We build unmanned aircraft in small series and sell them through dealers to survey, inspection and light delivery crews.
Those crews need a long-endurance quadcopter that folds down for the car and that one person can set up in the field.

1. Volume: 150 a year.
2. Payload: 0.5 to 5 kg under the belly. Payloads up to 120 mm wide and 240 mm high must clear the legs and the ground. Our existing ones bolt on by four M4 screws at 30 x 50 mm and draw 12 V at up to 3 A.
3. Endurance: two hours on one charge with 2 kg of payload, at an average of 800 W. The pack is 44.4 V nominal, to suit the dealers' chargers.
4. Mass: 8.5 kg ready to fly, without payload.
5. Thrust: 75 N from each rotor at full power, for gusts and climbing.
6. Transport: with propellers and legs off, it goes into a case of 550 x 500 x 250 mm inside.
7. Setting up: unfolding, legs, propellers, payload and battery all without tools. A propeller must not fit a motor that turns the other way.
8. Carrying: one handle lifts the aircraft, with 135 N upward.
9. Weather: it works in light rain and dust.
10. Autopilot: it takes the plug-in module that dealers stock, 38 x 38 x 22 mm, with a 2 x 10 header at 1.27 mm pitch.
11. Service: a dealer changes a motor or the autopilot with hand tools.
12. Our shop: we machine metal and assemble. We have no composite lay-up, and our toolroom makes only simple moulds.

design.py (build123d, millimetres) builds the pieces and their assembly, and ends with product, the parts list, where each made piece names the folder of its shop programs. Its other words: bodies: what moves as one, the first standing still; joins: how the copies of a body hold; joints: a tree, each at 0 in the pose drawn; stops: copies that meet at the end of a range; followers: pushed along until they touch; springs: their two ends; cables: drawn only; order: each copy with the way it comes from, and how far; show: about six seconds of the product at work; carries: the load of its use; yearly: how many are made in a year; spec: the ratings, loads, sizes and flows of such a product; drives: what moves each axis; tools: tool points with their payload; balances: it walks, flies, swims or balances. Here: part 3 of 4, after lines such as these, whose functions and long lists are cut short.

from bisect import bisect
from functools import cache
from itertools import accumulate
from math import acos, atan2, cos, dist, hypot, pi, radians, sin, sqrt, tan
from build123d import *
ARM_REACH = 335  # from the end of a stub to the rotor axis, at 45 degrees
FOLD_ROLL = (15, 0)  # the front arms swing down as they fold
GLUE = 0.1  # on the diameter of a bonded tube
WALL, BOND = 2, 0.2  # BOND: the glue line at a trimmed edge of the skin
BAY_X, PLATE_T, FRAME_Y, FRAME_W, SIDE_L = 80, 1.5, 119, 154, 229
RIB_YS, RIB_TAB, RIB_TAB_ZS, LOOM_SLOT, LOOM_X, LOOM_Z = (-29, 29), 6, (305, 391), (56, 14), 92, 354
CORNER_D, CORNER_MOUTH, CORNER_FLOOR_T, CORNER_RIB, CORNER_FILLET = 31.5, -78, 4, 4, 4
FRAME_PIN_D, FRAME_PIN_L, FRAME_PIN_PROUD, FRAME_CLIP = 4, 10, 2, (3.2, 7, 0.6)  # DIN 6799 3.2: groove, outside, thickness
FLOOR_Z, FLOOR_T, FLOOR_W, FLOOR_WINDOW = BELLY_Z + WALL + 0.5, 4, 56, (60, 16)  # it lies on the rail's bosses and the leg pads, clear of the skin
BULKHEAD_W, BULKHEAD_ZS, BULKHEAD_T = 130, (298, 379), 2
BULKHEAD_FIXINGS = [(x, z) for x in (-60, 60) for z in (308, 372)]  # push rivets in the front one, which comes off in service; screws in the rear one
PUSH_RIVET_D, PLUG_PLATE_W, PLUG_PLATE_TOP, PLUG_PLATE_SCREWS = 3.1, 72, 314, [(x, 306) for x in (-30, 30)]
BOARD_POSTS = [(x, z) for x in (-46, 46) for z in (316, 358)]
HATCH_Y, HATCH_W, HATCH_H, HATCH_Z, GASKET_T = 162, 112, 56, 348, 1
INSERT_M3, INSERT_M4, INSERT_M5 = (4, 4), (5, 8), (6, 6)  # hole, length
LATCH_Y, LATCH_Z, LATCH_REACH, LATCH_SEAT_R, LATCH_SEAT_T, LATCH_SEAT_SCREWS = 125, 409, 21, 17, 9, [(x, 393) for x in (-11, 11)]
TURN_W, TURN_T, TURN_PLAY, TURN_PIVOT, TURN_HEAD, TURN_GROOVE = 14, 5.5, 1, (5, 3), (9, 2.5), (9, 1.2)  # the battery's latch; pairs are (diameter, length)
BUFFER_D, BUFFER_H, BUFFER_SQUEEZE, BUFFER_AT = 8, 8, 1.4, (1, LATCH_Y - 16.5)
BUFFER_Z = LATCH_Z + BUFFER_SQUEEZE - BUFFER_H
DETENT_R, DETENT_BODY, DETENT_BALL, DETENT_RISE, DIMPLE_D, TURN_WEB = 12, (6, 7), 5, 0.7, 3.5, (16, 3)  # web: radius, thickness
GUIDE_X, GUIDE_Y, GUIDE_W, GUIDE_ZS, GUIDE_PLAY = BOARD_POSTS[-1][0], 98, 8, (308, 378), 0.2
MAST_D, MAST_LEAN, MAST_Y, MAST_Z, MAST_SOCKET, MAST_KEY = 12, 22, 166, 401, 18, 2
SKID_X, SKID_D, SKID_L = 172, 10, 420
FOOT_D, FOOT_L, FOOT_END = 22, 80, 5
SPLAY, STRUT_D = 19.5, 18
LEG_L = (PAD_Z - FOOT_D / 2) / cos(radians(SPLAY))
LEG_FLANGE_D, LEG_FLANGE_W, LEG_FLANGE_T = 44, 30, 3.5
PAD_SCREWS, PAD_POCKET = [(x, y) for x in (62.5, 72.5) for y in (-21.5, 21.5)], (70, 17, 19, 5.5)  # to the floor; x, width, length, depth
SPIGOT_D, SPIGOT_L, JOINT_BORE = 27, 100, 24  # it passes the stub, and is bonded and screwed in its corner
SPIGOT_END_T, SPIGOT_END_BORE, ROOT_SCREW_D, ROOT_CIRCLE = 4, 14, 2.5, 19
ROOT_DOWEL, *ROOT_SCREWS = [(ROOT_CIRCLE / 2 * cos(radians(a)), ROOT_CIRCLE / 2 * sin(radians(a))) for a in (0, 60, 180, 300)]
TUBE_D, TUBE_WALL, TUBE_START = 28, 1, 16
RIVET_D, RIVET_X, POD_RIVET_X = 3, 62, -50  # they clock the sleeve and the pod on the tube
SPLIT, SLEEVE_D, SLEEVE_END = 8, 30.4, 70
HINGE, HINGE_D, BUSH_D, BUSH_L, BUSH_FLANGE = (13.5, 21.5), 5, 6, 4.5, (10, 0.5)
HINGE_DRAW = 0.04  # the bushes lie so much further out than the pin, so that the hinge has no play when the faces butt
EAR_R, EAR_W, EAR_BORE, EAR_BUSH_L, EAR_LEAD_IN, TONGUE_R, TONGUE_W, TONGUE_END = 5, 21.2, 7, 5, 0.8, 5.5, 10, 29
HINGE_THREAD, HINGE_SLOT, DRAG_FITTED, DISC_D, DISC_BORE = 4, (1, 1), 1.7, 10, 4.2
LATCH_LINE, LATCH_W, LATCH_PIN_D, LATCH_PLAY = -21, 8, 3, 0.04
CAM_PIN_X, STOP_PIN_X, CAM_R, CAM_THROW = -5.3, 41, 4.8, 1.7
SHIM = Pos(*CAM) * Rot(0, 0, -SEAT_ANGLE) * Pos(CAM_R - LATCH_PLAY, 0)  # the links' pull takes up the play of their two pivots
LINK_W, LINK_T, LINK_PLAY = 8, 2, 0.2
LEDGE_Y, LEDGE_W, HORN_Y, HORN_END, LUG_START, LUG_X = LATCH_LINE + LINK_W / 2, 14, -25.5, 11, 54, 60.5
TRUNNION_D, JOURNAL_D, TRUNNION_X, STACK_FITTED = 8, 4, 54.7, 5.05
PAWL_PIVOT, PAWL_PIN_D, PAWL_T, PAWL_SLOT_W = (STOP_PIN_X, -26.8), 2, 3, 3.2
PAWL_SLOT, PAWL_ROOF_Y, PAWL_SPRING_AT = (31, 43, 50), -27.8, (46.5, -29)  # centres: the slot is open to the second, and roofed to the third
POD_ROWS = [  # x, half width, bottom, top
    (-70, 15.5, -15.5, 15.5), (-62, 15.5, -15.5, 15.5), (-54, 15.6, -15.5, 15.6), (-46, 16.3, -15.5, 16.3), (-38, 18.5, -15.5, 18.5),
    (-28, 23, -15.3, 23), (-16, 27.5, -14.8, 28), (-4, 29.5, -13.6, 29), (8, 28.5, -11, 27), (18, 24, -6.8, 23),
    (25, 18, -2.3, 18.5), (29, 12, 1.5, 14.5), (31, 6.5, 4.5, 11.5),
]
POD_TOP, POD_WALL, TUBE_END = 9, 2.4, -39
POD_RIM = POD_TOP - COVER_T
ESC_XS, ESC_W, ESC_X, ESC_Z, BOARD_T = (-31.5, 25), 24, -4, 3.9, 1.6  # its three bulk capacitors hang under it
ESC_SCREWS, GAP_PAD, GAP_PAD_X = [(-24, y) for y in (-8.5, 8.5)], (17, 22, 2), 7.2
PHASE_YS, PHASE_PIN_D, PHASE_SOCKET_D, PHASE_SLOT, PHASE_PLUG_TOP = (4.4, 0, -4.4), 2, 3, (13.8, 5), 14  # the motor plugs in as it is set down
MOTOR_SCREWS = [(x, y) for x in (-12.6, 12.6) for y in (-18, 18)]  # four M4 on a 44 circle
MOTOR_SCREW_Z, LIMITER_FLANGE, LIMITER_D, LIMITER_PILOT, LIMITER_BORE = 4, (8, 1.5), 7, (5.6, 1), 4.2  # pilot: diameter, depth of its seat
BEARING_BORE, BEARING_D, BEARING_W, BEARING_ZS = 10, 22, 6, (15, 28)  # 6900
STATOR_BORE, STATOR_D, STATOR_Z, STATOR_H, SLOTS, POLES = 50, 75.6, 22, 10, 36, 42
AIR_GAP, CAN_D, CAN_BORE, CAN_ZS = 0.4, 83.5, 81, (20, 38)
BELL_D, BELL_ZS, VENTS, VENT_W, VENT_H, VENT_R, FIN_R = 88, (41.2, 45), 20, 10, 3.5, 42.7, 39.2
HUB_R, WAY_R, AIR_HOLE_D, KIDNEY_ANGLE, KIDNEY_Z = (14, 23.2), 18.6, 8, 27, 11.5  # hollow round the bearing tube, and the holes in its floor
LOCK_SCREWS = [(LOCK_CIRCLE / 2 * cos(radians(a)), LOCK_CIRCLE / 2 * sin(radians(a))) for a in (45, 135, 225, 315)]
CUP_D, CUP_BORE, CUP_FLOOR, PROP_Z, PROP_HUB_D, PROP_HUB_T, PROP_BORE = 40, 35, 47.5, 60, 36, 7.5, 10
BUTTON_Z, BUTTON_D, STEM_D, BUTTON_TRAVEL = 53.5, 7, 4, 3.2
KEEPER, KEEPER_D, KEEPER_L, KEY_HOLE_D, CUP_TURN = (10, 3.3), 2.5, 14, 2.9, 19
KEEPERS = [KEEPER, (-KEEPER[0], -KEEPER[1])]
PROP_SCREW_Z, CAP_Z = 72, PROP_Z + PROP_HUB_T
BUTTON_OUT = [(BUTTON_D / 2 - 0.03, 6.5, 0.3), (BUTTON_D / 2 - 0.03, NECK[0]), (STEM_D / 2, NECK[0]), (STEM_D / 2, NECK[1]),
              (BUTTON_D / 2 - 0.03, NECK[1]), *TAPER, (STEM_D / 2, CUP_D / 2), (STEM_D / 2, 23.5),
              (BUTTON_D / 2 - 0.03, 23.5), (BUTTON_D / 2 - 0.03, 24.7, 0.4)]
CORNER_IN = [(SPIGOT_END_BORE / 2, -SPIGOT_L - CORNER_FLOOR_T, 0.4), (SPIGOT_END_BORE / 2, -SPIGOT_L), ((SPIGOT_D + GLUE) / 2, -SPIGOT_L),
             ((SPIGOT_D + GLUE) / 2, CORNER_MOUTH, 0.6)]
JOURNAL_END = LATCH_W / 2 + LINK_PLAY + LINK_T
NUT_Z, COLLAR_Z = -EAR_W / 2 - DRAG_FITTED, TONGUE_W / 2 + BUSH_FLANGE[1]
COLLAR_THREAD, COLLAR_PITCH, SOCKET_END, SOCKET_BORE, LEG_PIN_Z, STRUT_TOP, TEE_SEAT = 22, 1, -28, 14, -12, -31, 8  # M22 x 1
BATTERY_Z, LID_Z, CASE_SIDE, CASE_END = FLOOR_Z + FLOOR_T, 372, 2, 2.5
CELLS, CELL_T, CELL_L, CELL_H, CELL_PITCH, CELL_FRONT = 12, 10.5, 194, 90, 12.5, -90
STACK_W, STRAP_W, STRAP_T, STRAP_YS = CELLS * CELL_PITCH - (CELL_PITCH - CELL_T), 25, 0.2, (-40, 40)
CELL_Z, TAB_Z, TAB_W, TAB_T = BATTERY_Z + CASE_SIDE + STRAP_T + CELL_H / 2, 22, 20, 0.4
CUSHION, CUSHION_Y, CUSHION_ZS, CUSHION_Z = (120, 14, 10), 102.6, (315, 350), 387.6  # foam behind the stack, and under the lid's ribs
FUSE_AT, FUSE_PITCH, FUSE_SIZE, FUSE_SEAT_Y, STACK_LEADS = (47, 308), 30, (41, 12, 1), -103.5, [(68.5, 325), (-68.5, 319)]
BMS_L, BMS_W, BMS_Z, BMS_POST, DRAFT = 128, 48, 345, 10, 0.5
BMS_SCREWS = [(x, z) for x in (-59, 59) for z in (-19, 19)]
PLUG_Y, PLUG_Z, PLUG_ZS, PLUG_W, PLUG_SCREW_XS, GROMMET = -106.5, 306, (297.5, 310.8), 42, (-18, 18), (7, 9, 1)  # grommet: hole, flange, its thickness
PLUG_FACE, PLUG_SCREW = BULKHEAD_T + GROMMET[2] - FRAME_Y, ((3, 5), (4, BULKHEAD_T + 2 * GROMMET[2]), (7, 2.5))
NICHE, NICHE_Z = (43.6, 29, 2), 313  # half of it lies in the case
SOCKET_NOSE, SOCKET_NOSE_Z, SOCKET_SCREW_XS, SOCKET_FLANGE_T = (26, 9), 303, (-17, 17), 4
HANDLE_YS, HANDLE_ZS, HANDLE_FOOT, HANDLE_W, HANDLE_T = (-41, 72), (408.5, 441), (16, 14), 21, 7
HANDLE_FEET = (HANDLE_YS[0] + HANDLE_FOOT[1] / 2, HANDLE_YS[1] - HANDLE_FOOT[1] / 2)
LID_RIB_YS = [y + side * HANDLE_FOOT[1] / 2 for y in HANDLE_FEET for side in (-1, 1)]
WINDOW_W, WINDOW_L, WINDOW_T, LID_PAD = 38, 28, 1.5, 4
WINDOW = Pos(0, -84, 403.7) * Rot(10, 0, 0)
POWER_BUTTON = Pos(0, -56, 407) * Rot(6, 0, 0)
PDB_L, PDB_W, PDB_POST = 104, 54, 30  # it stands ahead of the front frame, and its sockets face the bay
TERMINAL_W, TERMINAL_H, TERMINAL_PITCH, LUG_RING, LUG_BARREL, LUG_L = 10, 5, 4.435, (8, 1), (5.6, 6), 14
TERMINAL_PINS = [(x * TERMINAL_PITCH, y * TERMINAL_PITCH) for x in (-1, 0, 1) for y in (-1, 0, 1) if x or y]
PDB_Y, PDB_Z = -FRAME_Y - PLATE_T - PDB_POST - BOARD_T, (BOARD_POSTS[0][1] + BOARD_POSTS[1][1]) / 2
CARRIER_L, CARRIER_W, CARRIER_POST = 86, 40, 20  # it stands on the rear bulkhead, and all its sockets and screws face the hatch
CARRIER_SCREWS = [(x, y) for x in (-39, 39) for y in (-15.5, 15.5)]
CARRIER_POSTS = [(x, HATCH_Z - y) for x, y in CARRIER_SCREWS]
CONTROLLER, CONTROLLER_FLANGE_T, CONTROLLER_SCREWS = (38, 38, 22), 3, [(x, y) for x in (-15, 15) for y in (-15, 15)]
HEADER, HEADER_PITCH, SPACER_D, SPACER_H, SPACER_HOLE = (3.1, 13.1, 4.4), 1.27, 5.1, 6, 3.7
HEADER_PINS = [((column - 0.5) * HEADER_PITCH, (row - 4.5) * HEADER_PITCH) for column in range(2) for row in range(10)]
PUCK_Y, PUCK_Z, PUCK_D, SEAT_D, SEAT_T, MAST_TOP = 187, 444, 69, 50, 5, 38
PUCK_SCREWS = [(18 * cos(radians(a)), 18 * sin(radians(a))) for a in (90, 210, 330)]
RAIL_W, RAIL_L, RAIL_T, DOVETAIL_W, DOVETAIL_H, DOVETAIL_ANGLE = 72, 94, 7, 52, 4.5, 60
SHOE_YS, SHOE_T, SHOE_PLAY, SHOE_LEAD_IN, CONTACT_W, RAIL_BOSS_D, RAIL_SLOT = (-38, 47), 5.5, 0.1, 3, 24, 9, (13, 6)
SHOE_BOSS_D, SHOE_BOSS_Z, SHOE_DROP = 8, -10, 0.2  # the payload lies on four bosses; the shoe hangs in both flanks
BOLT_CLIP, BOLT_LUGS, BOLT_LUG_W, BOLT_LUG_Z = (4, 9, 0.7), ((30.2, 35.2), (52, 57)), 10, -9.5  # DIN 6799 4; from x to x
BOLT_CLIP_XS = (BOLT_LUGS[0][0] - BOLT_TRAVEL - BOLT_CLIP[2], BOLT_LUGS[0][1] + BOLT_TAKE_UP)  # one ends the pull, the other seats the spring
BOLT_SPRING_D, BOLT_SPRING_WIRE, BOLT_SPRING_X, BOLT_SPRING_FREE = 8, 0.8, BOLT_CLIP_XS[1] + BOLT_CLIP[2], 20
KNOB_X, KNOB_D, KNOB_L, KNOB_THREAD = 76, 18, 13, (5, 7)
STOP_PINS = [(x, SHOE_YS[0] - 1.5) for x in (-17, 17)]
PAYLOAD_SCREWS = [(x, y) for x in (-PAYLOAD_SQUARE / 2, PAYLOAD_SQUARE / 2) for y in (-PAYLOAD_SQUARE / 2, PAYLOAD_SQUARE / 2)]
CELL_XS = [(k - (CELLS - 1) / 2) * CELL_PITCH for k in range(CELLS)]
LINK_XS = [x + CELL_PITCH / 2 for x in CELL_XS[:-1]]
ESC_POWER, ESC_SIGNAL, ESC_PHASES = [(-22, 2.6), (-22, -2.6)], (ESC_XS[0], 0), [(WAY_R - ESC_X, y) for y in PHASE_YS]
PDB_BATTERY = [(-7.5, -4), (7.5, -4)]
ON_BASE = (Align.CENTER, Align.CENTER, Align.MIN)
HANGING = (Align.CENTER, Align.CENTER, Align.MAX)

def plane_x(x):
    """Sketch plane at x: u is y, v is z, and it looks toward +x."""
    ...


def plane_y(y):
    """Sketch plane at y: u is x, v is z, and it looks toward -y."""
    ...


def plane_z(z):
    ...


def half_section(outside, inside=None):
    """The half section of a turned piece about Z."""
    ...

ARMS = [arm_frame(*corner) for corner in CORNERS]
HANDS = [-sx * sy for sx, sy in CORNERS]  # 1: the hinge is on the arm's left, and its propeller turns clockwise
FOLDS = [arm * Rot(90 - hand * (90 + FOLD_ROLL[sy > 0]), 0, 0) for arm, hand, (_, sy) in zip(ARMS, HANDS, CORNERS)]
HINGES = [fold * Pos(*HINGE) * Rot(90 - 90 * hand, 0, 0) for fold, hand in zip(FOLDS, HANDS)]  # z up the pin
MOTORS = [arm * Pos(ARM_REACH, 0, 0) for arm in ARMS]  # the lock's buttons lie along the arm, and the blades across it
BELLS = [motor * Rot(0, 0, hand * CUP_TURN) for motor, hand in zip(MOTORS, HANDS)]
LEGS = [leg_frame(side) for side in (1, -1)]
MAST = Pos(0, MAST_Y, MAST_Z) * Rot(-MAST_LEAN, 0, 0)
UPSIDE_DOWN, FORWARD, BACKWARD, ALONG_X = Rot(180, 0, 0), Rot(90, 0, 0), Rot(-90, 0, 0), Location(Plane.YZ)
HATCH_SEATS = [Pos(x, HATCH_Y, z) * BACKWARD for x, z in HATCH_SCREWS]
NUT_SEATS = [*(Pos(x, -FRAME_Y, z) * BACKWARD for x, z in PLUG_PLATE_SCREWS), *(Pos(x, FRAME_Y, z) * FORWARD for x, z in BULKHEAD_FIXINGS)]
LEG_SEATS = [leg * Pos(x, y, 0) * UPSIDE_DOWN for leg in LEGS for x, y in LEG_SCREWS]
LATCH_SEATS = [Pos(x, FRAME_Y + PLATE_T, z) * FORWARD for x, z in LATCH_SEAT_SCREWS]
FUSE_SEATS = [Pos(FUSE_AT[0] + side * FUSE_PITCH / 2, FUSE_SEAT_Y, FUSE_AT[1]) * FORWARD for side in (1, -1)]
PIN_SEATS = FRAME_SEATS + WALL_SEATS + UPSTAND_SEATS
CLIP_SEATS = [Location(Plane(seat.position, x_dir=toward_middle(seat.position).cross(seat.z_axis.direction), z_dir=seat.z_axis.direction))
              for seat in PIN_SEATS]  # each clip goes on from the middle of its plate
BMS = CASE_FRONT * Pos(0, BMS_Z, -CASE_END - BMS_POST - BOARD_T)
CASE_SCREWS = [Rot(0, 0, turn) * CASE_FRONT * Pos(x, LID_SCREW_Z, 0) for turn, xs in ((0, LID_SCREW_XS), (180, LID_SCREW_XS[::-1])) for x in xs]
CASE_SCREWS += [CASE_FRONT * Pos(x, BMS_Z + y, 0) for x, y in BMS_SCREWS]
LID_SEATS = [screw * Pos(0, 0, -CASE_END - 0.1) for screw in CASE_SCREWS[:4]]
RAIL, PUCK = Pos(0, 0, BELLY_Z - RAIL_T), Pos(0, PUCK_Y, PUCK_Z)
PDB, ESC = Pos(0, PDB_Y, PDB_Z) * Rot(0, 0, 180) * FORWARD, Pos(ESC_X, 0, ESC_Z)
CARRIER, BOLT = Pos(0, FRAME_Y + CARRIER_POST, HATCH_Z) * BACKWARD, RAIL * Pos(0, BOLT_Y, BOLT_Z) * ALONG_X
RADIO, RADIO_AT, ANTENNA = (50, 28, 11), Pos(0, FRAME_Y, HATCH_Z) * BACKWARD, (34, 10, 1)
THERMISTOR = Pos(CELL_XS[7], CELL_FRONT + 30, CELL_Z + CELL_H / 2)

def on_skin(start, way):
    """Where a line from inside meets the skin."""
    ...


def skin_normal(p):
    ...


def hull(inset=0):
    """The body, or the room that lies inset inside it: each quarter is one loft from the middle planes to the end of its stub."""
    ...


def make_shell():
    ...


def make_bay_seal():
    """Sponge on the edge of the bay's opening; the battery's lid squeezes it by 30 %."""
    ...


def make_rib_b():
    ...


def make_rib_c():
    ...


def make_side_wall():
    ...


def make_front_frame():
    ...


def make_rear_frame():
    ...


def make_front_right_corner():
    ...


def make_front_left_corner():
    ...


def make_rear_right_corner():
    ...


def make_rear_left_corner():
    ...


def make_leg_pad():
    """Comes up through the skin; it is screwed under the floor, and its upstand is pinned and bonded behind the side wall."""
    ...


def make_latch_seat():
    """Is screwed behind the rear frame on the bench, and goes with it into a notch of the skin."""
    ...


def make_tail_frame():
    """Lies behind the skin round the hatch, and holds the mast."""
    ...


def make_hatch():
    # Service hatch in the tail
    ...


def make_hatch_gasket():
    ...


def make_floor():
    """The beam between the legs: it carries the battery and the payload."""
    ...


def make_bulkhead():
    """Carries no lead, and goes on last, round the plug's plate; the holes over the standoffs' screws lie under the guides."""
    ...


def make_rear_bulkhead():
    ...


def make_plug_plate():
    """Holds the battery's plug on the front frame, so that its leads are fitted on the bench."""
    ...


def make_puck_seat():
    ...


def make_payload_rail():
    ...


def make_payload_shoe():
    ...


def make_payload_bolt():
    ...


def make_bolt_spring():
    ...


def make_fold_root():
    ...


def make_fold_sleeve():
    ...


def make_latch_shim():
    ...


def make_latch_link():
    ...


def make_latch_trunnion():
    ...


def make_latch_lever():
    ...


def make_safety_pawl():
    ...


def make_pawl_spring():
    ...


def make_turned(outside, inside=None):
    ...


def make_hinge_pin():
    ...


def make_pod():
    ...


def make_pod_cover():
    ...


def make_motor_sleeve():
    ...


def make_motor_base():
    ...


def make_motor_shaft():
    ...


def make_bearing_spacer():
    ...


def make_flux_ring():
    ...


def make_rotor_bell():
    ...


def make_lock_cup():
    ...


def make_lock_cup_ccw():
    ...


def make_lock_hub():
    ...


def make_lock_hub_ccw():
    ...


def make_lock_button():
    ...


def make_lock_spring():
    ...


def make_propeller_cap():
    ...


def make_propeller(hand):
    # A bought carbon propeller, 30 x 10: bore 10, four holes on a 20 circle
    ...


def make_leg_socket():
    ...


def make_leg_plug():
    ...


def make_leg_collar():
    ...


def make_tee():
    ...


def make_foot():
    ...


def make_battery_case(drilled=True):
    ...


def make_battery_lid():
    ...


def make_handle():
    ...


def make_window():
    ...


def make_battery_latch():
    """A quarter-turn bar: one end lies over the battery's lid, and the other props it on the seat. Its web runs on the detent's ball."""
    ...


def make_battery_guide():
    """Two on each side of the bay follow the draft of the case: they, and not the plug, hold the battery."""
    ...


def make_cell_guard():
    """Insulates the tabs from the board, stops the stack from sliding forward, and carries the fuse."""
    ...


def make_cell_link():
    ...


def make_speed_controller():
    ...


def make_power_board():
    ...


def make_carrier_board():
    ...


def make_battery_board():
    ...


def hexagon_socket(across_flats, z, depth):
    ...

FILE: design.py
def make_screw(name):
    """A screw by its standard name: the head bears on z = 0 and the shank points down."""
    standard, size = name.split()
    d, length = map(float, size.lstrip("M").split("x"))
    shank = [(d / 2, -length, 0.12 * d), (d / 2, 0)]
    if standard == "ISO4762":
        head, key = {2.5: (4.5, 2), 3: (5.5, 2.5), 4: (7, 3)}[d]
        outline = [*shank, (head / 2, 0), (head / 2, d, 0.1 * d)]
    elif standard == "ISO7380":
        head, key = {3: (5.7, 2), 4: (7.6, 2.5), 5: (9.5, 3), 6: (10.5, 4)}[d]
        outline = [*shank, (head / 2, 0), (head / 2, 0.08 * d), (0.45 * head, 0.22 * d), (0.34 * head, 0.42 * d), (0.22 * head, 0.55 * d)]
    elif standard == "ISO10642":
        key = {3: 2, 4: 2.5}[d]
        outline = [shank[0], (d / 2, -0.62 * d), (1.12 * d, 0)]
    else:
        key = 0.55 * d
        outline = [(0.1 * d, -length), (d / 2, 0.8 * d - length), (d / 2, 0), (0.95 * d, 0), (0.95 * d, 0.48 * d), (0.62 * d, 0.83 * d)]
    with BuildPart() as screw:
        revolve(half_section(outline), Axis.Z)
        add(hexagon_socket(key, outline[-1][1], 0.4 * d), mode=Mode.SUBTRACT)
    return screw.part


def make_ring(outside, inside, z0, z1, edge=0):
    """A tube, washer, insert or bearing ring."""
    broken = (edge,) if edge else ()
    return make_turned([(outside / 2, z0, *broken), (outside / 2, z1, *broken)], [(inside / 2, z0), (inside / 2, z1)])


def make_bearing_inner():
    return make_turned([(6.9, 0), (6.9, BEARING_W)], [(BEARING_BORE / 2, 0, 0.3), (BEARING_BORE / 2, BEARING_W, 0.3)])


def make_dowel(d, length):
    return make_turned([(d / 2, 0, d / 10), (d / 2, length, d / 10)])


def make_hinge_bush():
    (flange_d, flange_t), bore = BUSH_FLANGE, HINGE_D / 2 + 0.015
    return make_turned([(BUSH_D / 2, -BUSH_L, 0.2), (BUSH_D / 2, 0), (flange_d / 2, 0), (flange_d / 2, flange_t, 0.2)],
                       [(bore, -BUSH_L), (bore, flange_t, 0.2)])


def make_lock_nut():
    """ISO 10511 M4, on z = 0."""
    with BuildPart() as nut:
        add(hexagon_socket(7, 3.2, 3.2))
        revolve(half_section([(3.3, 3.2), (3.3, 5, 0.5)]), Axis.Z)
        Hole(HINGE_THREAD / 2)
    return nut.part


def make_frame_pin():
    """Its neck lies just outside the plate, whose face is z = 0."""
    radius, (groove, _, clip) = FRAME_PIN_D / 2, FRAME_CLIP
    return make_turned([(radius, FRAME_PIN_PROUD - FRAME_PIN_L, 0.4), (radius, 0), (groove / 2, 0), (groove / 2, clip + 0.05), (radius, clip + 0.05),
                        (radius, FRAME_PIN_PROUD, 0.5)])


def make_push_rivet():
    shank, grip = PUSH_RIVET_D / 2, BULKHEAD_T + PLATE_T
    return make_turned([(1.2, -grip - 2), (shank + 0.4, -grip - 0.6), (shank, -grip), (shank, 0), (3.2, 0), (3.2, 1.6, 0.6)])


def make_terminal():
    with BuildPart() as terminal:
        Box(TERMINAL_W, TERMINAL_W, TERMINAL_H, align=ON_BASE)
        with Locations(TERMINAL_PINS):
            Box(1.1, 1.1, BOARD_T + 0.9, align=HANGING)
        Hole(2)  # M4
    return terminal.part


def make_ring_lug():
    (ring, thickness), (barrel, length) = LUG_RING, LUG_BARREL
    with BuildPart() as lug:
        with BuildSketch():
            Circle(ring / 2)
            Rectangle(barrel - 2, LUG_L - length + 1, align=(Align.CENTER, Align.MAX))
            Circle(2.15, mode=Mode.SUBTRACT)
        extrude(amount=thickness)
        with Locations(Pos(0, length - LUG_L, barrel / 2 - 0.2) * FORWARD):
            add(make_ring(barrel, barrel - 1.6, 0, length))
    return lug.part


def make_autopilot_socket():
    with BuildPart() as socket:
        Box(*HEADER, align=ON_BASE)
        with Locations(HEADER_PINS):
            Box(0.4, 0.4, BOARD_T + 0.8, align=HANGING)
            with Locations((0, 0, HEADER[2])):
                Box(0.4, 0.4, 3.5, align=HANGING, mode=Mode.SUBTRACT)
    return socket.part


def make_autopilot_spacer():
    return make_turned([(SPACER_HOLE / 2 - 0.1, -1.4), (SPACER_HOLE / 2 - 0.1, 0), (SPACER_D / 2, 0), (SPACER_D / 2, SPACER_H)],
                       [(1.25, -1.4), (1.25, SPACER_H)])


def make_flight_controller():
    with BuildPart() as module:
        add(make_block(*CONTROLLER, 4))
        with Locations(plane_z(CONTROLLER[2])), Locations(CONTROLLER_SCREWS):
            CounterBoreHole(1.45, 2.7, CONTROLLER[2] - CONTROLLER_FLANGE_T)
        Box(*HEADER[:2], SPACER_H - HEADER[2], align=HANGING)
        with Locations(HEADER_PINS):
            Box(0.4, 0.4, SPACER_H - HEADER[2] + 3, align=HANGING)
    return module.part


def make_rivet(radius):
    """A blind rivet as set, from that radius into the arm's tube."""
    grip = radius - TUBE_D / 2 + TUBE_WALL + 0.1
    return make_turned([(RIVET_D / 2, -grip - 2), (2.1, -grip - 1.2), (2.1, -grip - 0.1), (RIVET_D / 2, -grip), (RIVET_D / 2, 0), (2.6, 0), (2.6, 0.3),
                        (1.4, 0.9)])


def make_arm_tube(roll):
    """Bought cut and drilled; roll is the angle between the sleeve's rivets and the pod's."""
    with BuildPart() as tube:
        add(ALONG_X * make_ring(TUBE_D, TUBE_D - 2 * TUBE_WALL, TUBE_START, ARM_REACH + TUBE_END))
        with Locations(Rot(roll, 0, 0) * Pos(RIVET_X, 0, 0)):
            Hole(RIVET_D / 2)
        with Locations((ARM_REACH + POD_RIVET_X, 0, 0)):
            Cylinder(RIVET_D / 2, TUBE_D, align=HANGING, mode=Mode.SUBTRACT)
    return tube.part


def make_mast():
    with BuildPart() as mast:
        add(make_ring(MAST_D, MAST_D - 2, -MAST_SOCKET, MAST_TOP))
        with Locations((0, MAST_D / 2, -MAST_SOCKET), (0, MAST_D / 2, MAST_TOP)):
            Box(MAST_KEY, MAST_D / 2, 2 * MAST_KEY, mode=Mode.SUBTRACT)
    return mast.part


def make_phase_plug():
    with BuildPart() as plug:
        with BuildSketch(plane_z(ESC_Z + BOARD_T + 1)):
            SlotOverall(PHASE_SLOT[0] - 2 * GLUE, PHASE_SLOT[1] - 2 * GLUE, rotation=90)
        extrude(amount=PHASE_PLUG_TOP - ESC_Z - BOARD_T - 1)
        with Locations([(0, y, ESC_Z - 2.5) for y in PHASE_YS]):
            add(make_dowel(PHASE_PIN_D, 6))
    return plug.part


def make_phase_socket():
    return make_turned([(PHASE_SOCKET_D / 2, -3.5, 0.3), (PHASE_SOCKET_D / 2, BOARD_T), (1.8, BOARD_T), (1.8, BOARD_T + 0.6)],
                       [(PHASE_PIN_D / 2, -3.5), (PHASE_PIN_D / 2, BOARD_T + 0.6, 0.4)])


def make_detent_body():
    return make_turned([(DETENT_BODY[0] / 2, -DETENT_BODY[1], 0.3), (DETENT_BODY[0] / 2, 0)],
                       [(0, -DETENT_BODY[1]), (0, 1 - DETENT_BODY[1]), (DETENT_BALL / 2 + 0.02, 1 - DETENT_BODY[1]), (DETENT_BALL / 2 + 0.02, 0)])


def make_grommet():
    hole, flange, thickness = GROMMET
    return make_turned([(flange / 2, -thickness), (flange / 2, 0), (hole / 2, 0), (hole / 2, BULKHEAD_T), (flange / 2, BULKHEAD_T),
                        (flange / 2, BULKHEAD_T + thickness)], [(2, -thickness), (2, BULKHEAD_T + thickness)])


def make_clinch_nut():
    return make_turned([(2.1, -0.9), (2.1, 0), (3.15, 0), (3.15, 1.5)], [(1.5, -0.9), (1.5, 1.5)])


def make_knob():
    (thread, length), head = KNOB_THREAD, KNOB_L - 5
    return make_turned([(4.5, 0, 0.4), (4.5, head - 2), (KNOB_D / 2, head), (KNOB_D / 2, KNOB_L, 1.5)],
                       [(thread / 2, 0), (thread / 2, length + 1.5), (0, length + 1.5), (0, KNOB_L)])


def make_power_button():
    return make_turned([(6, -9), (6, 0), (7, 0), (7, 1.2, 0.6)])


def make_clip(groove, outside, thickness):
    """DIN 6799, open toward -y."""
    with BuildPart() as clip:
        with BuildSketch():
            Circle(outside / 2)
            Circle(groove / 2, mode=Mode.SUBTRACT)
            Polygon((0, 0), (-0.39 * outside, -outside / 2), (0.39 * outside, -outside / 2), align=None, mode=Mode.SUBTRACT)
        extrude(amount=thickness)
    return clip.part


def stator_iron():
    with BuildSketch() as iron:
        Circle(STATOR_D / 2)
        Circle(STATOR_D / 2 - 1.2, mode=Mode.SUBTRACT)
        with PolarLocations(STATOR_D / 2, SLOTS, start_angle=180 / SLOTS):
            Rectangle(4, 1.6, mode=Mode.SUBTRACT)
        with PolarLocations(STATOR_D / 2 - 6, SLOTS):
            Rectangle(11, 2.2)
        Circle(STATOR_BORE / 2 + 2.8)
        Circle(STATOR_BORE / 2, mode=Mode.SUBTRACT)
    return iron.sketch


def make_stator_core():
    with BuildPart() as core:
        extrude(Pos(0, 0, STATOR_Z) * stator_iron(), STATOR_H)
    return core.part


def make_stator_winding():
    inner, outer, overhang = STATOR_BORE / 2 + 3.2, STATOR_D / 2 - 1.6, 2.1
    with BuildPart() as coil:
        for radius in (inner, outer):
            with BuildSketch(plane_x(radius)), Locations((0, STATOR_Z + STATOR_H / 2)):
                RectangleRounded(2 * radius * tan(pi / SLOTS) - 0.3, STATOR_H + 2 * overhang, 1.8)
        loft()
        with Locations((outer, 0, STATOR_Z + STATOR_H / 2)):
            Box(outer, 2.3, STATOR_H + 0.1, mode=Mode.SUBTRACT)
    with BuildPart() as winding:
        with PolarLocations(0, SLOTS):
            add(coil.part)
        add(make_ring(2 * inner + 2, 2 * inner - 1, STATOR_Z + STATOR_H + 0.1, STATOR_Z + STATOR_H + 1.4))  # the wires that join the coils
    return winding.part


def make_magnet_ring():
    face, back = STATOR_D / 2 + AIR_GAP, CAN_BORE / 2 - 0.03
    with BuildPart() as magnets:
        with BuildSketch(plane_z(STATOR_Z - 0.5)):
            Circle(back)
            Circle(face, mode=Mode.SUBTRACT)
            with PolarLocations(face, POLES):
                Rectangle(2 * (back - face - 0.5), 1, mode=Mode.SUBTRACT)
        extrude(amount=STATOR_H + 1)
    return magnets.part


def make_block(width, length, height, corner, holes=()):
    """A small bought box on z = 0, with holes (diameter, depth, places) in its underside."""
    with BuildPart() as block:
        with BuildSketch():
            RectangleRounded(width, length, corner)
        extrude(amount=height)
        for diameter, depth, places in holes:
            with Locations(places):
                Cylinder(diameter / 2, depth, align=ON_BASE, mode=Mode.SUBTRACT)
    return block.part


def make_strap():
    with BuildPart() as strap:
        with BuildSketch(Plane.XZ):
            Rectangle(STACK_W + 2 * STRAP_T, CELL_H + 2 * STRAP_T)
            Rectangle(STACK_W, CELL_H, mode=Mode.SUBTRACT)
        extrude(amount=STRAP_W / 2, both=True)
    return strap.part


def make_fuse():
    with BuildPart() as fuse:
        add(make_block(*FUSE_SIZE, 2, [(5.3, FUSE_SIZE[2], [(side * FUSE_PITCH / 2, 0) for side in (1, -1)])]))
        with Locations((0, 0, -1)):
            Box(16, FUSE_SIZE[1], 8)
    return fuse.part


def make_cell():
    with BuildPart() as cell:
        Box(CELL_T, CELL_L, CELL_H, align=(Align.CENTER, Align.MIN, Align.CENTER))
        chamfer(cell.edges().filter_by(Axis.X, reverse=True), 1.2)
        with Locations((0, 0, TAB_Z), (0, 0, -TAB_Z)):
            Box(TAB_T, 4.5, TAB_W, align=(Align.CENTER, Align.MAX, Align.CENTER))
    return cell.part


def battery_contacts(length):
    with BuildPart() as contacts:
        with Locations((-8, PLUG_Y, SOCKET_NOSE_Z - 0.2), (8, PLUG_Y, SOCKET_NOSE_Z - 0.2)):
            Cylinder(2.5, length, align=ON_BASE)
        with Locations([(x, PLUG_Y, SOCKET_NOSE_Z - 0.2) for x in (-2.5, 0, 2.5)]):
            Cylinder(0.5, length - 1, align=ON_BASE)
    return contacts.part


def make_battery_socket():
    roof = NICHE_Z + CASE_END
    with BuildPart() as socket:
        with Locations((0, PLUG_Y, roof)):
            Box(PLUG_W, SOCKET_NOSE[1] - 1, SOCKET_FLANGE_T, align=ON_BASE)
            Box(*SOCKET_NOSE, roof - SOCKET_NOSE_Z, align=HANGING)
            with Locations([(x, 0) for x in SOCKET_SCREW_XS]):
                Hole(1.5)
        chamfer(socket.edges().group_by(Axis.Z)[0], 1)
        add(battery_contacts(10), mode=Mode.SUBTRACT)
    return socket.part


def make_battery_plug():
    bottom, top = PLUG_ZS
    with BuildPart() as plug:
        with Locations((0, PLUG_FACE, bottom)):
            Box(PLUG_W, PLUG_Y + SOCKET_NOSE[1] / 2 + 1.7 - PLUG_FACE, top - bottom, align=(Align.CENTER, Align.MIN, Align.MIN))
        with Locations((0, PLUG_Y, SOCKET_NOSE_Z - 0.2)):
            Box(SOCKET_NOSE[0] + 0.4, SOCKET_NOSE[1] + 0.4, top - bottom, align=ON_BASE, mode=Mode.SUBTRACT)
        add(battery_contacts(7.5))
        with Locations(plane_y(PLUG_FACE)):
            with Locations([(x, PLUG_Z) for x in PLUG_SCREW_XS]):
                Hole(1.5, 6)
            with Locations((-7.5, PLUG_Z), (7.5, PLUG_Z)):
                Cylinder(3, 4, align=ON_BASE)
    return plug.part


def make_puck():
    rim = PUCK_D / 2
    with BuildPart() as puck:
        with BuildSketch(Plane.XZ):
            with BuildLine():
                Polyline((0, 13), (0, 0), (rim - 4.5, 0))
                RadiusArc((rim - 4.5, 0), (rim, 4.5), -4.5)
                Spline((rim, 4.5), (rim - 4, 9.3), (rim - 16, 12.2), (0, 13), tangents=((0, 1), (-1, 0)))
            make_face()
        revolve(axis=Axis.Z)
        with Locations(PUCK_SCREWS):
            Cylinder(1.25, 5, align=ON_BASE, mode=Mode.SUBTRACT)
    return puck.part


def make_standoff(length):
    with BuildPart() as standoff:
        add(hexagon_socket(5.5, length, length))
        Hole(1.5)
    return standoff.part


def make_shoulder_screw(thread, shoulder, head):
    """Each is (diameter, length); the shoulder bears on z = 0."""
    top = shoulder[1] + head[1]
    with BuildPart() as screw:
        revolve(half_section([(thread[0] / 2, -thread[1], 0.4), (thread[0] / 2, 0), (shoulder[0] / 2, 0), (shoulder[0] / 2, shoulder[1]),
                              (head[0] / 2, shoulder[1]), (head[0] / 2, top, 0.3)]), Axis.Z)
        add(hexagon_socket(thread[0] / 2 + 0.5, top, head[1] - 0.7), mode=Mode.SUBTRACT)
    return screw.part


def antenna_frame(start, way, upright):
    """On the inside of the skin, where a line from start meets it: z inward, x along the antenna."""
    spot = on_skin(start, way)
    inward = -skin_normal(spot)
    across = Vector(0, 0, 1).cross(inward).normalized()
    return Location(Plane(Vector(spot) + inward * WALL, x_dir=inward.cross(across) if upright else across, z_dir=inward))


# One lies level in the nose and one upright in the tail, so that the battery never shadows both
ANTENNAS = [antenna_frame((0, 0, 318), (0, -1, 0), False), antenna_frame((70, 0, 338), (0, 1, 0), True)]


def make_antenna(n):
    """A film on foam tape, which follows the skin."""
    with BuildPart() as antenna:
        with Locations(ANTENNAS[n]):
            Box(*ANTENNA[:2], 8)
        add(hull(WALL + BOND), mode=Mode.INTERSECT)
        add(hull(WALL + ANTENNA[2]), mode=Mode.SUBTRACT)
    return antenna.part


# ================================================================ assembly
if __name__ == "__main__":
    screws = cache(make_screw)
    placed = lambda frames, places, piece: [frame * place * piece for frame in frames for place in places]
    at = lambda points, z: [Pos(x, y, z) for x, y in points]
    both_sides = lambda y, rib: [Pos(0, y, 0) * side * Pos(0, PLATE_T / 2, 0) * FORWARD * rib for side in SIDES]
    HERE = [Location()]
    root, sleeve, link, lever, hinge_pin = make_fold_root(), make_fold_sleeve(), make_latch_link(), make_latch_lever(), make_hinge_pin()
    pod, base, shaft, spacer, flux_ring, bell = make_pod(), make_motor_base(), make_motor_shaft(), make_bearing_spacer(), make_flux_ring(), make_rotor_bell()
    button, spring, cap, keeper = make_lock_button(), make_lock_spring(), make_propeller_cap(), make_dowel(KEEPER_D, KEEPER_L)
    side_wall, cell, cell_link, cushion = make_side_wall(), make_cell(), make_cell_link(), make_block(*CUSHION, 2)
    insert_m3, insert_m4, insert_m5 = (make_ring(hole, hole - 1, -length, 0) for hole, length in (INSERT_M3, INSERT_M4, INSERT_M5))
    cell_pad = make_block(CELL_L - 10, CELL_H - 10, CELL_PITCH - CELL_T, 3)
    CLOCKWISE, ANTICLOCKWISE = ([motor for motor, h in zip(MOTORS, HANDS) if h == hand] for hand in (1, -1))
    SIDES, ACROSS = [Location(), Rot(0, 0, 180)], [Rot(0, 0, 90)]
    SKIDS = [leg * Pos(0, 0, -LEG_L) for leg in LEGS]
    ROOT_FLOORS = [fold * Pos(CORNER_IN[0][1], 0, 0) for fold in FOLDS]

    BUSH_SEATS = [Pos(HINGE_DRAW, 0, 0) * side * Pos(0, 0, TONGUE_W / 2) for side in (Location(), UPSIDE_DOWN)]
    BULKHEAD_FACE, SHOE, DETENT = FRAME_Y - BULKHEAD_T, RAIL * Pos(0, 0, -SHOE_DROP), Pos(0, LATCH_Y + DETENT_R, LATCH_Z)
    GUIDES = [Pos(x, -BULKHEAD_FACE, 0) for x in (-GUIDE_X, GUIDE_X)] + [Pos(BAY_X, y, 0) * ACROSS[0] for y in (-GUIDE_Y, GUIDE_Y)]
    CUSHIONS = [Pos(0, CUSHION_Y, z) * BACKWARD for z in CUSHION_ZS] + [Pos(0, y, CUSHION_Z) for y in LID_RIB_YS[::3]]
    assembly = Compound(children=[
        Location() * make_shell(),  # Shell-1
        Location() * make_bay_seal(),  # Bay seal-1
        ARMS[0] * make_front_right_corner(),  # Front right corner-1
        ARMS[1] * make_front_left_corner(),  # Front left corner-1
        ARMS[2] * make_rear_right_corner(),  # Rear right corner-1
        ARMS[3] * make_rear_left_corner(),  # Rear left corner-1
        *placed(ROOT_FLOORS, [Pos(0, *ROOT_DOWEL) * ALONG_X], make_dowel(3, 8)),  # Corner dowel
        *placed(FOLDS, [Pos(SPIGOT_END_T - SPIGOT_L, *place) * ALONG_X for place in ROOT_SCREWS], screws("ISO4762 M2.5x8")),  # Root screw
        *placed(ROOT_FLOORS, [ALONG_X], make_ring(SPIGOT_END_BORE - GLUE, SPIGOT_END_BORE - 2, -1, CORNER_FLOOR_T + SPIGOT_END_T + 1, 0.4)),  # Lead bush
        *[Pos(x, 0, 0) * ALONG_X * side_wall for x in (BAY_X, -BAY_X - PLATE_T)],  # Side wall
        *both_sides(RIB_YS[0], make_rib_b()),  # Rib B
        *both_sides(RIB_YS[1], make_rib_c()),  # Rib C
        Pos(0, -FRAME_Y, 0) * FORWARD * make_front_frame(),  # Front frame-1
        Pos(0, FRAME_Y + PLATE_T, 0) * FORWARD * make_rear_frame(),  # Rear frame-1
        *placed(PIN_SEATS, HERE, make_frame_pin()),  # Frame pin
        *placed(CLIP_SEATS, HERE, make_clip(*FRAME_CLIP)),  # Frame clip
        *placed(NUT_SEATS, [UPSIDE_DOWN * Pos(0, 0, PLATE_T)], make_clinch_nut()),  # Frame nut
        *placed(SIDES, HERE, make_leg_pad()),  # Leg pad
        Location() * make_latch_seat(),  # Latch seat-1
        *[seat * Pos(0, 0, PLATE_T) * screws("ISO7380 M4x8") for seat in LATCH_SEATS],  # Latch seat screw
        Location() * make_tail_frame(),  # Tail frame-1
        *[seat * insert_m3 for seat in HATCH_SEATS + LID_SEATS],  # Insert M3
        *[seat * insert_m4 for seat in [Pos(0, y, HANDLE_ZS[0]) * UPSIDE_DOWN for y in HANDLE_FEET] + [Pos(0, LATCH_Y, LATCH_Z), *LATCH_SEATS]],  # Insert M4
        Location() * make_hatch(),  # Hatch-1
        Pos(0, HATCH_Y + 1.25 * GASKET_T, HATCH_Z) * FORWARD * make_hatch_gasket(),  # Hatch gasket-1
        *[seat * Pos(0, 0, GASKET_T + WALL) * screws("ISO7380 M3x8") for seat in HATCH_SEATS],  # Hatch screw
        Pos(0, 0, FLOOR_Z) * make_floor(),  # Floor-1
        *placed(SIDES, at(PAD_SCREWS, BATTERY_Z), screws("ISO10642 M4x10")),  # Pad screw
        Pos(0, -BULKHEAD_FACE, 0) * FORWARD * make_bulkhead(),  # Bulkhead-1
        Pos(0, FRAME_Y, 0) * FORWARD * make_rear_bulkhead(),  # Rear bulkhead-1
        *placed(SIDES, GUIDES, make_battery_guide()),  # Battery guide
        *placed([Pos(x, -BULKHEAD_FACE, z) for x, z in BULKHEAD_FIXINGS], [BACKWARD], make_push_rivet()),  # Bulkhead rivet
        *placed(NUT_SEATS, [Pos(0, 0, BULKHEAD_T)], screws("ISO7380 M3x6")),  # Bulkhead screw
        *placed([PDB], at([(x, z - PDB_Z) for x, z in BOARD_POSTS], BOARD_T), make_standoff(PDB_POST)),  # Standoff
        *[Pos(x, -FRAME_Y, z) * BACKWARD * screws("ISO7380 M3x6") for x, z in BOARD_POSTS],  # Standoff screw
        PDB * make_power_board(),  # Power board-1
        *[Pos(x, PDB_Y, z) * FORWARD * screws("ISO7380 M3x6") for x, z in BOARD_POSTS],  # Power board screw
        *placed([PDB], at(PDB_BATTERY, BOARD_T), make_terminal()),  # Screw terminal
        *placed([PDB], at(PDB_BATTERY, BOARD_T + TERMINAL_H), make_ring_lug()),  # Ring lug
        *placed([PDB], at(PDB_BATTERY, BOARD_T + TERMINAL_H + LUG_RING[1]), screws("ISO7380 M4x6")),  # Terminal screw
        Pos(0, -BULKHEAD_FACE, 0) * FORWARD * make_plug_plate(),  # Plug plate-1
        Location() * make_battery_plug(),  # Battery plug-1
        *placed(HERE, [Pos(x, -FRAME_Y, PLUG_Z) * BACKWARD for x in PLUG_SCREW_XS], make_grommet()),  # Plug grommet
        *placed(HERE, [Pos(x, PLUG_FACE, PLUG_Z) * FORWARD for x in PLUG_SCREW_XS], make_shoulder_screw(*PLUG_SCREW)),  # Plug screw
        *placed([CARRIER], at(CARRIER_SCREWS, -CARRIER_POST), make_standoff(CARRIER_POST)),  # Carrier standoff
        *[Pos(x, BULKHEAD_FACE, z) * FORWARD * screws("ISO7380 M3x6") for x, z in CARRIER_POSTS],  # Carrier standoff screw
        CARRIER * make_carrier_board(),  # Carrier board-1
        *placed([CARRIER], at(CARRIER_SCREWS, BOARD_T), screws("ISO7380 M3x6")),  # Carrier screw
        CARRIER * Pos(0, 0, BOARD_T) * make_autopilot_socket(),  # Autopilot socket-1
        *placed([CARRIER], at(CONTROLLER_SCREWS, BOARD_T), make_autopilot_spacer()),  # Autopilot spacer
        CARRIER * Pos(0, 0, BOARD_T + SPACER_H) * make_flight_controller(),  # Flight controller-1
        *placed([CARRIER], at(CONTROLLER_SCREWS, BOARD_T + SPACER_H + CONTROLLER_FLANGE_T), screws("ISO4762 M2.5x8")),  # Controller screw
        RADIO_AT * make_block(*RADIO, 2),  # Radio-1
        Location() * make_antenna(0),  # Antenna-1
        Location() * make_antenna(1),  # Tail antenna-1
        MAST * make_mast(),  # Mast-1
        PUCK * make_puck_seat(),  # Puck seat-1
        PUCK * make_puck(),  # GNSS puck-1
        *[PUCK * Pos(x, y, 2.6 - SEAT_T) * UPSIDE_DOWN * screws("ISO4762 M2.5x6") for x, y in PUCK_SCREWS],  # Puck screw
        RAIL * make_payload_rail(),  # Payload rail-1
        *placed(HERE, at(PAYLOAD_SCREWS, BATTERY_Z), screws("ISO10642 M4x12")),  # Rail screw
        *placed([RAIL], at(STOP_PINS, RAIL_T - 6), make_dowel(3, 6)),  # Stop pin
        RAIL * Pos(0, SHOE_YS[0] - 4, 0.3) * make_block(CONTACT_W, 8, DOVETAIL_H - 0.3, 1),  # Payload socket-1
        SHOE * make_payload_shoe(),  # Payload shoe-1
        SHOE * Pos(0, SHOE_YS[0] + 3.55, 0.1) * make_block(CONTACT_W + 0.1, 7.1, DOVETAIL_H - 0.3, 2.6),  # Payload plug-1
        BOLT * make_payload_bolt(),  # Payload bolt-1
        *placed([BOLT], [Pos(0, 0, x) * Rot(0, 0, 180) for x in BOLT_CLIP_XS], make_clip(*BOLT_CLIP)),  # Bolt clip
        BOLT * Pos(0, 0, BOLT_SPRING_X) * make_bolt_spring(),  # Bolt spring-1
        BOLT * Pos(0, 0, KNOB_X) * make_knob(),  # Bolt knob-1
        *placed(FOLDS, HERE, root),  # Fold root
        *placed(FOLDS, HERE, sleeve),  # Fold sleeve
        *placed(HINGES, BUSH_SEATS, make_hinge_bush()),  # Hinge bush
        *placed(HINGES, [Pos(0, 0, -EAR_W / 2)], make_ring(EAR_BORE, HINGE_D + 0.02, 0, EAR_BUSH_L, 0.3)),  # Ear bush
        *placed(HINGES, HERE, hinge_pin),  # Hinge pin
        *placed(HINGES, [Pos(0, 0, NUT_Z)], make_ring(DISC_D, DISC_BORE, 0, DRAG_FITTED)),  # Drag spring stack
        *placed(HINGES, [Pos(0, 0, NUT_Z) * UPSIDE_DOWN], make_lock_nut()),  # Hinge nut
        *placed(FOLDS, [Pos(0, LATCH_LINE, z) for z in (-JOURNAL_END, JOURNAL_END - LINK_T)], link),  # Latch link
        *placed(FOLDS, [Pos(x, LATCH_LINE, -6) for x in (CAM_PIN_X, STOP_PIN_X)], make_dowel(LATCH_PIN_D, 12)),  # Latch pin
        *placed(FOLDS, HERE, lever),  # Latch lever
        *placed(FOLDS, [SHIM], make_latch_shim()),  # Latch shim
        *placed(FOLDS, [Pos(TRUNNION_X, LATCH_LINE)], make_latch_trunnion()),  # Latch trunnion
        *placed(FOLDS, [Pos((TRUNNION_X + TRUNNION_D / 2 + LUG_X) / 2, LATCH_LINE) * ALONG_X], make_ring(7, 4, -1, 1)),  # Trunnion ring
        *placed(FOLDS, [Pos(SLEEVE_END, LATCH_LINE) * ALONG_X], make_ring(DISC_D, DISC_BORE, 0, STACK_FITTED)),  # Latch spring stack
        *placed(FOLDS, [Pos(SLEEVE_END + STACK_FITTED, LATCH_LINE) * ALONG_X], screws("ISO4762 M4x25")),  # Latch adjuster
        *placed(FOLDS, [Pos(0, 0, -PAWL_T / 2)], make_safety_pawl()),  # Safety pawl
        *placed(FOLDS, [Pos(*PAWL_PIVOT, -LATCH_W / 2)], make_ring(PAWL_PIN_D + 0.04, 1.2, 0, LATCH_W, 0.2)),  # Pawl pin
        *placed(FOLDS, [Pos(*PAWL_SPRING_AT) * BACKWARD], make_pawl_spring()),  # Pawl spring
        ARMS[0] * make_arm_tube(-FOLD_ROLL[0]),  # Front right arm tube-1
        ARMS[1] * make_arm_tube(FOLD_ROLL[0]),  # Front left arm tube-1
        *placed(ARMS[2:], HERE, make_arm_tube(FOLD_ROLL[1])),  # Arm tube
        *placed(FOLDS, [side * Pos(RIVET_X, 0, SLEEVE_D / 2) for side in (Location(), UPSIDE_DOWN)], make_rivet(SLEEVE_D / 2)),  # Sleeve rivet
        *placed(MOTORS, [Pos(POD_RIVET_X, 0, POD_ROWS[0][2]) * UPSIDE_DOWN], make_rivet(-POD_ROWS[0][2])),  # Pod rivet
        *placed(MOTORS, HERE, pod),  # Pod
        *placed(MOTORS, at(MOTOR_SCREWS, 0), make_motor_sleeve()),  # Motor sleeve
        *placed(MOTORS, [ESC], make_speed_controller()),  # Speed controller
        *placed(MOTORS, [ESC * place for place in at(ESC_PHASES, 0)], make_phase_socket()),  # Phase socket
        *placed(MOTORS, [ESC * place for place in at(ESC_SCREWS, BOARD_T)], screws("TAPPING 2.2x6.5")),  # Pod screw
        *placed(MOTORS, [Pos(GAP_PAD_X, 0, POD_RIM - GAP_PAD[2])], make_block(*GAP_PAD, 1)),  # Thermal pad
        *placed(MOTORS, HERE, make_pod_cover()),  # Pod cover
        *placed(MOTORS, HERE, base),  # Motor base
        *placed(MOTORS, [place * UPSIDE_DOWN for place in at(MOTOR_SCREWS, MOTOR_SCREW_Z)], screws("ISO7380 M4x12")),  # Motor screw
        *placed(MOTORS, [Pos(WAY_R, 0)], make_phase_plug()),  # Phase plug
        *placed(MOTORS, HERE, make_stator_core()),  # Stator core
        *placed(MOTORS, HERE, make_stator_winding()),  # Stator winding
        *placed(MOTORS, [Pos(0, 0, z) for z in BEARING_ZS], make_ring(BEARING_D, 14.4, 0, BEARING_W, 0.3)),  # Bearing outer
        *placed(BELLS, [Pos(0, 0, z) for z in BEARING_ZS], make_bearing_inner()),  # Bearing inner
        *placed(BELLS, HERE, spacer),  # Bearing spacer
        *placed(BELLS, HERE, shaft),  # Motor shaft
        *placed(BELLS, [Pos(0, 0, BEARING_ZS[0] - 1.6)], make_ring(12, 6.4, 0, 1.6)),  # Shaft washer
        *placed(BELLS, [Pos(0, 0, BEARING_ZS[0] - 1.6) * UPSIDE_DOWN], screws("ISO7380 M6x10")),  # Shaft screw
        *placed(BELLS, HERE, bell),  # Rotor bell
        *placed(BELLS, HERE, flux_ring),  # Flux ring
        *placed(BELLS, HERE, make_magnet_ring()),  # Magnet ring
        *placed(CLOCKWISE, HERE, make_lock_cup()),  # Lock cup
        *placed(ANTICLOCKWISE, HERE, make_lock_cup_ccw()),  # Lock cup CCW
        *placed(BELLS, at(LOCK_SCREWS, CUP_FLOOR), screws("ISO10642 M3x10")),  # Cup screw
        *placed(CLOCKWISE, HERE, make_lock_hub()),  # Lock hub
        *placed(ANTICLOCKWISE, HERE, make_lock_hub_ccw()),  # Lock hub CCW
        *placed(MOTORS, [side * Pos(0, 0, BUTTON_Z) * ALONG_X for side in SIDES], button),  # Lock button
        *placed(MOTORS, [Pos(-BUTTON_OUT[0][1], 0, BUTTON_Z) * ALONG_X], spring),  # Lock spring
        *[motor * Pos(x, hand * y, BELL_ZS[1] + 0.4) * keeper for motor, hand in zip(MOTORS, HANDS) for x, y in KEEPERS],  # Keeper pin
        *placed(CLOCKWISE, ACROSS, make_propeller(1)),  # Propeller CW
        *placed(ANTICLOCKWISE, ACROSS, make_propeller(-1)),  # Propeller CCW
        *placed(CLOCKWISE, ACROSS, cap),  # Cap CW
        *placed(ANTICLOCKWISE, ACROSS, cap),  # Cap CCW
        *placed(MOTORS, at(LOCK_SCREWS, PROP_SCREW_Z), screws("ISO4762 M3x20")),  # Propeller screw
        *placed(LEGS, HERE, make_leg_socket()),  # Leg socket
        *[seat * Pos(0, 0, LEG_FLANGE_T) * screws("ISO10642 M4x10") for seat in LEG_SEATS],  # Leg screw
        *placed(LEGS, [Pos(-10, 0, LEG_PIN_Z) * ALONG_X], make_dowel(3, 20)),  # Leg pin
        *placed(LEGS, [Pos(0, 0, -18)], Torus(10.8, 0.75)),  # Collar ring
        *placed(LEGS, HERE, make_leg_plug()),  # Leg plug
        *placed(LEGS, HERE, make_leg_collar()),  # Leg collar
        *placed(LEGS, HERE, make_ring(STRUT_D, STRUT_D - 2, TEE_SEAT - LEG_L, STRUT_TOP)),  # Strut
        *placed(SKIDS, HERE, make_tee()),  # Tee
        *placed(SKIDS, [FORWARD], make_ring(SKID_D, SKID_D - 3, -SKID_L / 2, SKID_L / 2)),  # Skid
        *placed(SKIDS, [way * Pos(0, 0, SKID_L / 2 + FOOT_END - FOOT_L) for way in (FORWARD, BACKWARD)], make_foot()),  # Foot
        Location() * make_battery_case(),  # Battery case-1
        Location() * make_battery_socket(),  # Battery socket-1
        *[Pos(x, PLUG_Y, NICHE_Z) * UPSIDE_DOWN * screws("ISO7380 M3x6") for x in SOCKET_SCREW_XS],  # Socket screw
        BMS * make_battery_board(),  # Battery board-1
        *placed([BMS], at(BMS_SCREWS, BOARD_T), make_standoff(BMS_POST)),  # Battery standoff
        *[BMS * Pos(x, y, 0) * UPSIDE_DOWN * screws("ISO7380 M3x6") for x, y in BMS_SCREWS],  # Battery board screw
        *[place * screws("ISO10642 M3x6") for place in CASE_SCREWS[4:]],  # Case screw
        *[Pos(x, CELL_FRONT, CELL_Z) * Rot(0, 180 * (k % 2), 0) * cell for k, x in enumerate(CELL_XS)],  # Cell
        *[Pos(x + CELL_T / 2, CELL_FRONT + CELL_L / 2, CELL_Z) * ALONG_X * cell_pad for x in CELL_XS[:-1]],  # Cell pad
        *[Pos(x, CELL_FRONT - 3, CELL_Z + TAB_Z * (-1) ** k) * FORWARD * cell_link for k, x in enumerate(LINK_XS)],  # Cell link
        *placed(HERE, [Pos(0, y, CELL_Z) for y in STRAP_YS], make_strap()),  # Cell strap
        *placed(CUSHIONS, HERE, cushion),  # Cell cushion
        Location() * make_cell_guard(),  # Cell guard-1
        *placed(FUSE_SEATS, HERE, insert_m5),  # Insert M5
        Pos(FUSE_AT[0], FUSE_SEAT_Y, FUSE_AT[1]) * FORWARD * make_fuse(),  # Main fuse-1
        *placed(FUSE_SEATS, [Pos(0, 0, FUSE_SIZE[2])], screws("ISO7380 M5x6")),  # Fuse screw
        THERMISTOR * make_block(5, 12, 2, 1),  # Thermistor-1
        Location() * make_battery_lid(),  # Battery lid-1
        *[place * screws("ISO10642 M3x8") for place in CASE_SCREWS[:4]],  # Lid screw
        Location() * make_handle(),  # Handle-1
        *[Pos(0, y, HANDLE_ZS[0] - LID_PAD) * UPSIDE_DOWN * screws("ISO7380 M4x12") for y in HANDLE_FEET],  # Handle screw
        WINDOW * Pos(0, 0, -WINDOW_T) * make_window(),  # Window-1
        WINDOW * Pos(0, 0, -LID_PAD - 3) * make_block(WINDOW_W - 2, WINDOW_L - 1, 3, 1),  # Screen-1
        POWER_BUTTON * make_power_button(),  # Power button-1
        Pos(*BUFFER_AT, BUFFER_Z) * make_turned([(BUFFER_D / 2, 0), (BUFFER_D / 2, BUFFER_H, 0.8)]),  # Latch buffer-1
        Pos(0, LATCH_Y, LATCH_Z) * make_battery_latch(),  # Battery latch-1
        Pos(0, LATCH_Y, LATCH_Z + TURN_GROOVE[1] / 2) * Torus(3.25, 0.75),  # Friction ring-1
        Pos(0, LATCH_Y, LATCH_Z) * make_shoulder_screw((4, 7), TURN_PIVOT, TURN_HEAD),  # Latch screw-1
        DETENT * Pos(0, 0, -DETENT_RISE) * make_detent_body(),  # Detent body-1
        DETENT * Pos(0, 0, DETENT_RISE - DETENT_BALL / 2) * Sphere(DETENT_BALL / 2),  # Detent ball-1
    ])


# ================================================================ the product
def point(frame, x=0, y=0, z=0):
    return [round(v, 3) for v in (frame * Pos(x, y, z)).position]


def way(frame, x=0, y=0, z=0):
    return [round(v, 5) for v in (frame * Pos(x, y, z)).position - frame.position]


def copies(name, first, last=None):
    return [f"{name}-{k}" for k in range(first, (last or first) + 1)]


def of(name, n, count=1):
    """The copies that belong to arm or leg n."""
    return copies(name, (n - 1) * count + 1, n * count)


def put(names, direction=None, travel=40):
    return {"put": names} | ({"from": direction, "travel": travel} if direction else {})

def through_bay(names, y):
    """Comes down through the battery bay, and then goes y fore or aft to its place."""
    return {"put": names, "path": [[0, -y, 0], [0, 0, 150]]}


def made(folder, material, finish, **more):
    return {"folder": folder, "material": material, "finish": finish} | more


def unit(name, finish, grams, **more):
    return {"bought": name, "finish": finish, "grams": grams} | more


def tapped(d, pitch, mouths, inward):
    return [{"male": False, "d": d, "pitch": pitch, "from": list(p), "to": [a + b for a, b in zip(p, inward)]} for p in mouths]


AL6061, AL7075, AL5052 = "aluminium 6061-T6", "aluminium 7075-T6", "aluminium 5052-H32"
STAINLESS, LAMINATE = "stainless steel 303", "phenolic laminate"
WHITE, BLACK, ANODISED, SILVER, CARBON = "#f2f2f0 paint", "#222224 paint", "#28282a", "aluminium", "#2a2a2c plastic"
STATOR = "wound stator 76 x 10, 36 slots, 85 rpm/V, 48 V 900 W"
UP, DOWN, FORE, AFT = [0, 0, 1], [0, 0, -1], [0, -1, 0], [0, 1, 0]
LEVER_OPEN, LINK_OPEN, LINK_SWING, PAWL_OPEN, PROP_LIFT = 118, 20, 142, 20, 400
PLUNGER = "stainless ball plunger GN 614, 6 x 7, 7 to 18 N"
CORNER_NAMES = [f"{end} {side} corner" for end in ("Front", "Rear") for side in ("right", "left")]
TUBES = ["Front right arm tube-1", "Front left arm tube-1", *copies("Arm tube", 1, 2)]

pieces = {
    "Shell": made("shell", "PA6", WHITE),
    **{name: made(name.lower().replace(" ", "_"), AL7075, ANODISED) for name in CORNER_NAMES},
    "Side wall": made("side_wall", AL6061, ANODISED),
    "Rib B": made("rib_b", AL6061, ANODISED),
    "Rib C": made("rib_c", AL6061, ANODISED),
    "Front frame": made("front_frame", AL6061, ANODISED),
    "Rear frame": made("rear_frame", AL6061, ANODISED),
    "Leg pad": made("leg_pad", AL6061, WHITE),
    "Latch seat": made("latch_seat", "PA12", WHITE),
    "Tail frame": made("tail_frame", "PA12", "white plastic"),
    "Hatch": made("hatch", "PA12", WHITE),
    "Hatch gasket": made("hatch_gasket", "foam", "black rubber"),  # keeps spray off the avionics
    "Floor": made("floor", AL7075, ANODISED),
    "Bulkhead": made("bulkhead", LAMINATE, CARBON),
    "Rear bulkhead": made("rear_bulkhead", LAMINATE, CARBON),
    "Plug plate": made("plug_plate", LAMINATE, CARBON),
    "Puck seat": made("puck_seat", "PA12", BLACK),
    "Payload rail": made("payload_rail", AL6061, SILVER),
    "Payload shoe": made("payload_shoe", AL6061, SILVER),
    "Payload bolt": made("payload_bolt", AL7075, ANODISED),
    "Bolt spring": made("bolt_spring", "stainless steel 304", "stainless steel"),
    "Fold root": made("fold_root", AL7075, ANODISED),
    "Fold sleeve": made("fold_sleeve", AL7075, ANODISED),
    "Hinge pin": made("hinge_pin", "stainless steel 420", "stainless steel"),
    "Latch link": made("latch_link", AL7075, ANODISED),
    "Latch lever": made("latch_lever", AL7075, ANODISED),
    "Latch trunnion": made("latch_trunnion", STAINLESS, "stainless steel"),
    "Safety pawl": made("safety_pawl", AL7075, ANODISED),
    "Pawl spring": made("pawl_spring", "stainless steel 304", "stainless steel"),
    "Pod": made("pod", "PA6-GF30", WHITE),
    "Pod cover": made("pod_cover", AL5052, WHITE),
    "Motor sleeve": made("motor_sleeve", AL7075, SILVER),
    "Motor base": made("motor_base", AL6061, SILVER),
    "Motor shaft": made("motor_shaft", STAINLESS, "stainless steel"),
    "Bearing spacer": made("bearing_spacer", AL6061, SILVER),
    "Rotor bell": made("rotor_bell", AL6061, SILVER),
    "Flux ring": made("flux_ring", "mild steel S235", "zinc steel"),
    "Lock cup": made("lock_cup", AL7075, SILVER),
    "Lock cup CCW": made("lock_cup_ccw", AL7075, SILVER),
    "Lock hub": made("lock_hub", AL6061, SILVER),
    "Lock hub CCW": made("lock_hub_ccw", AL6061, SILVER),
    "Lock button": made("lock_button", STAINLESS, "stainless steel"),
    "Lock spring": made("lock_spring", "stainless steel 304", "stainless steel"),
    "Cap CW": made("propeller_cap", AL6061, SILVER),
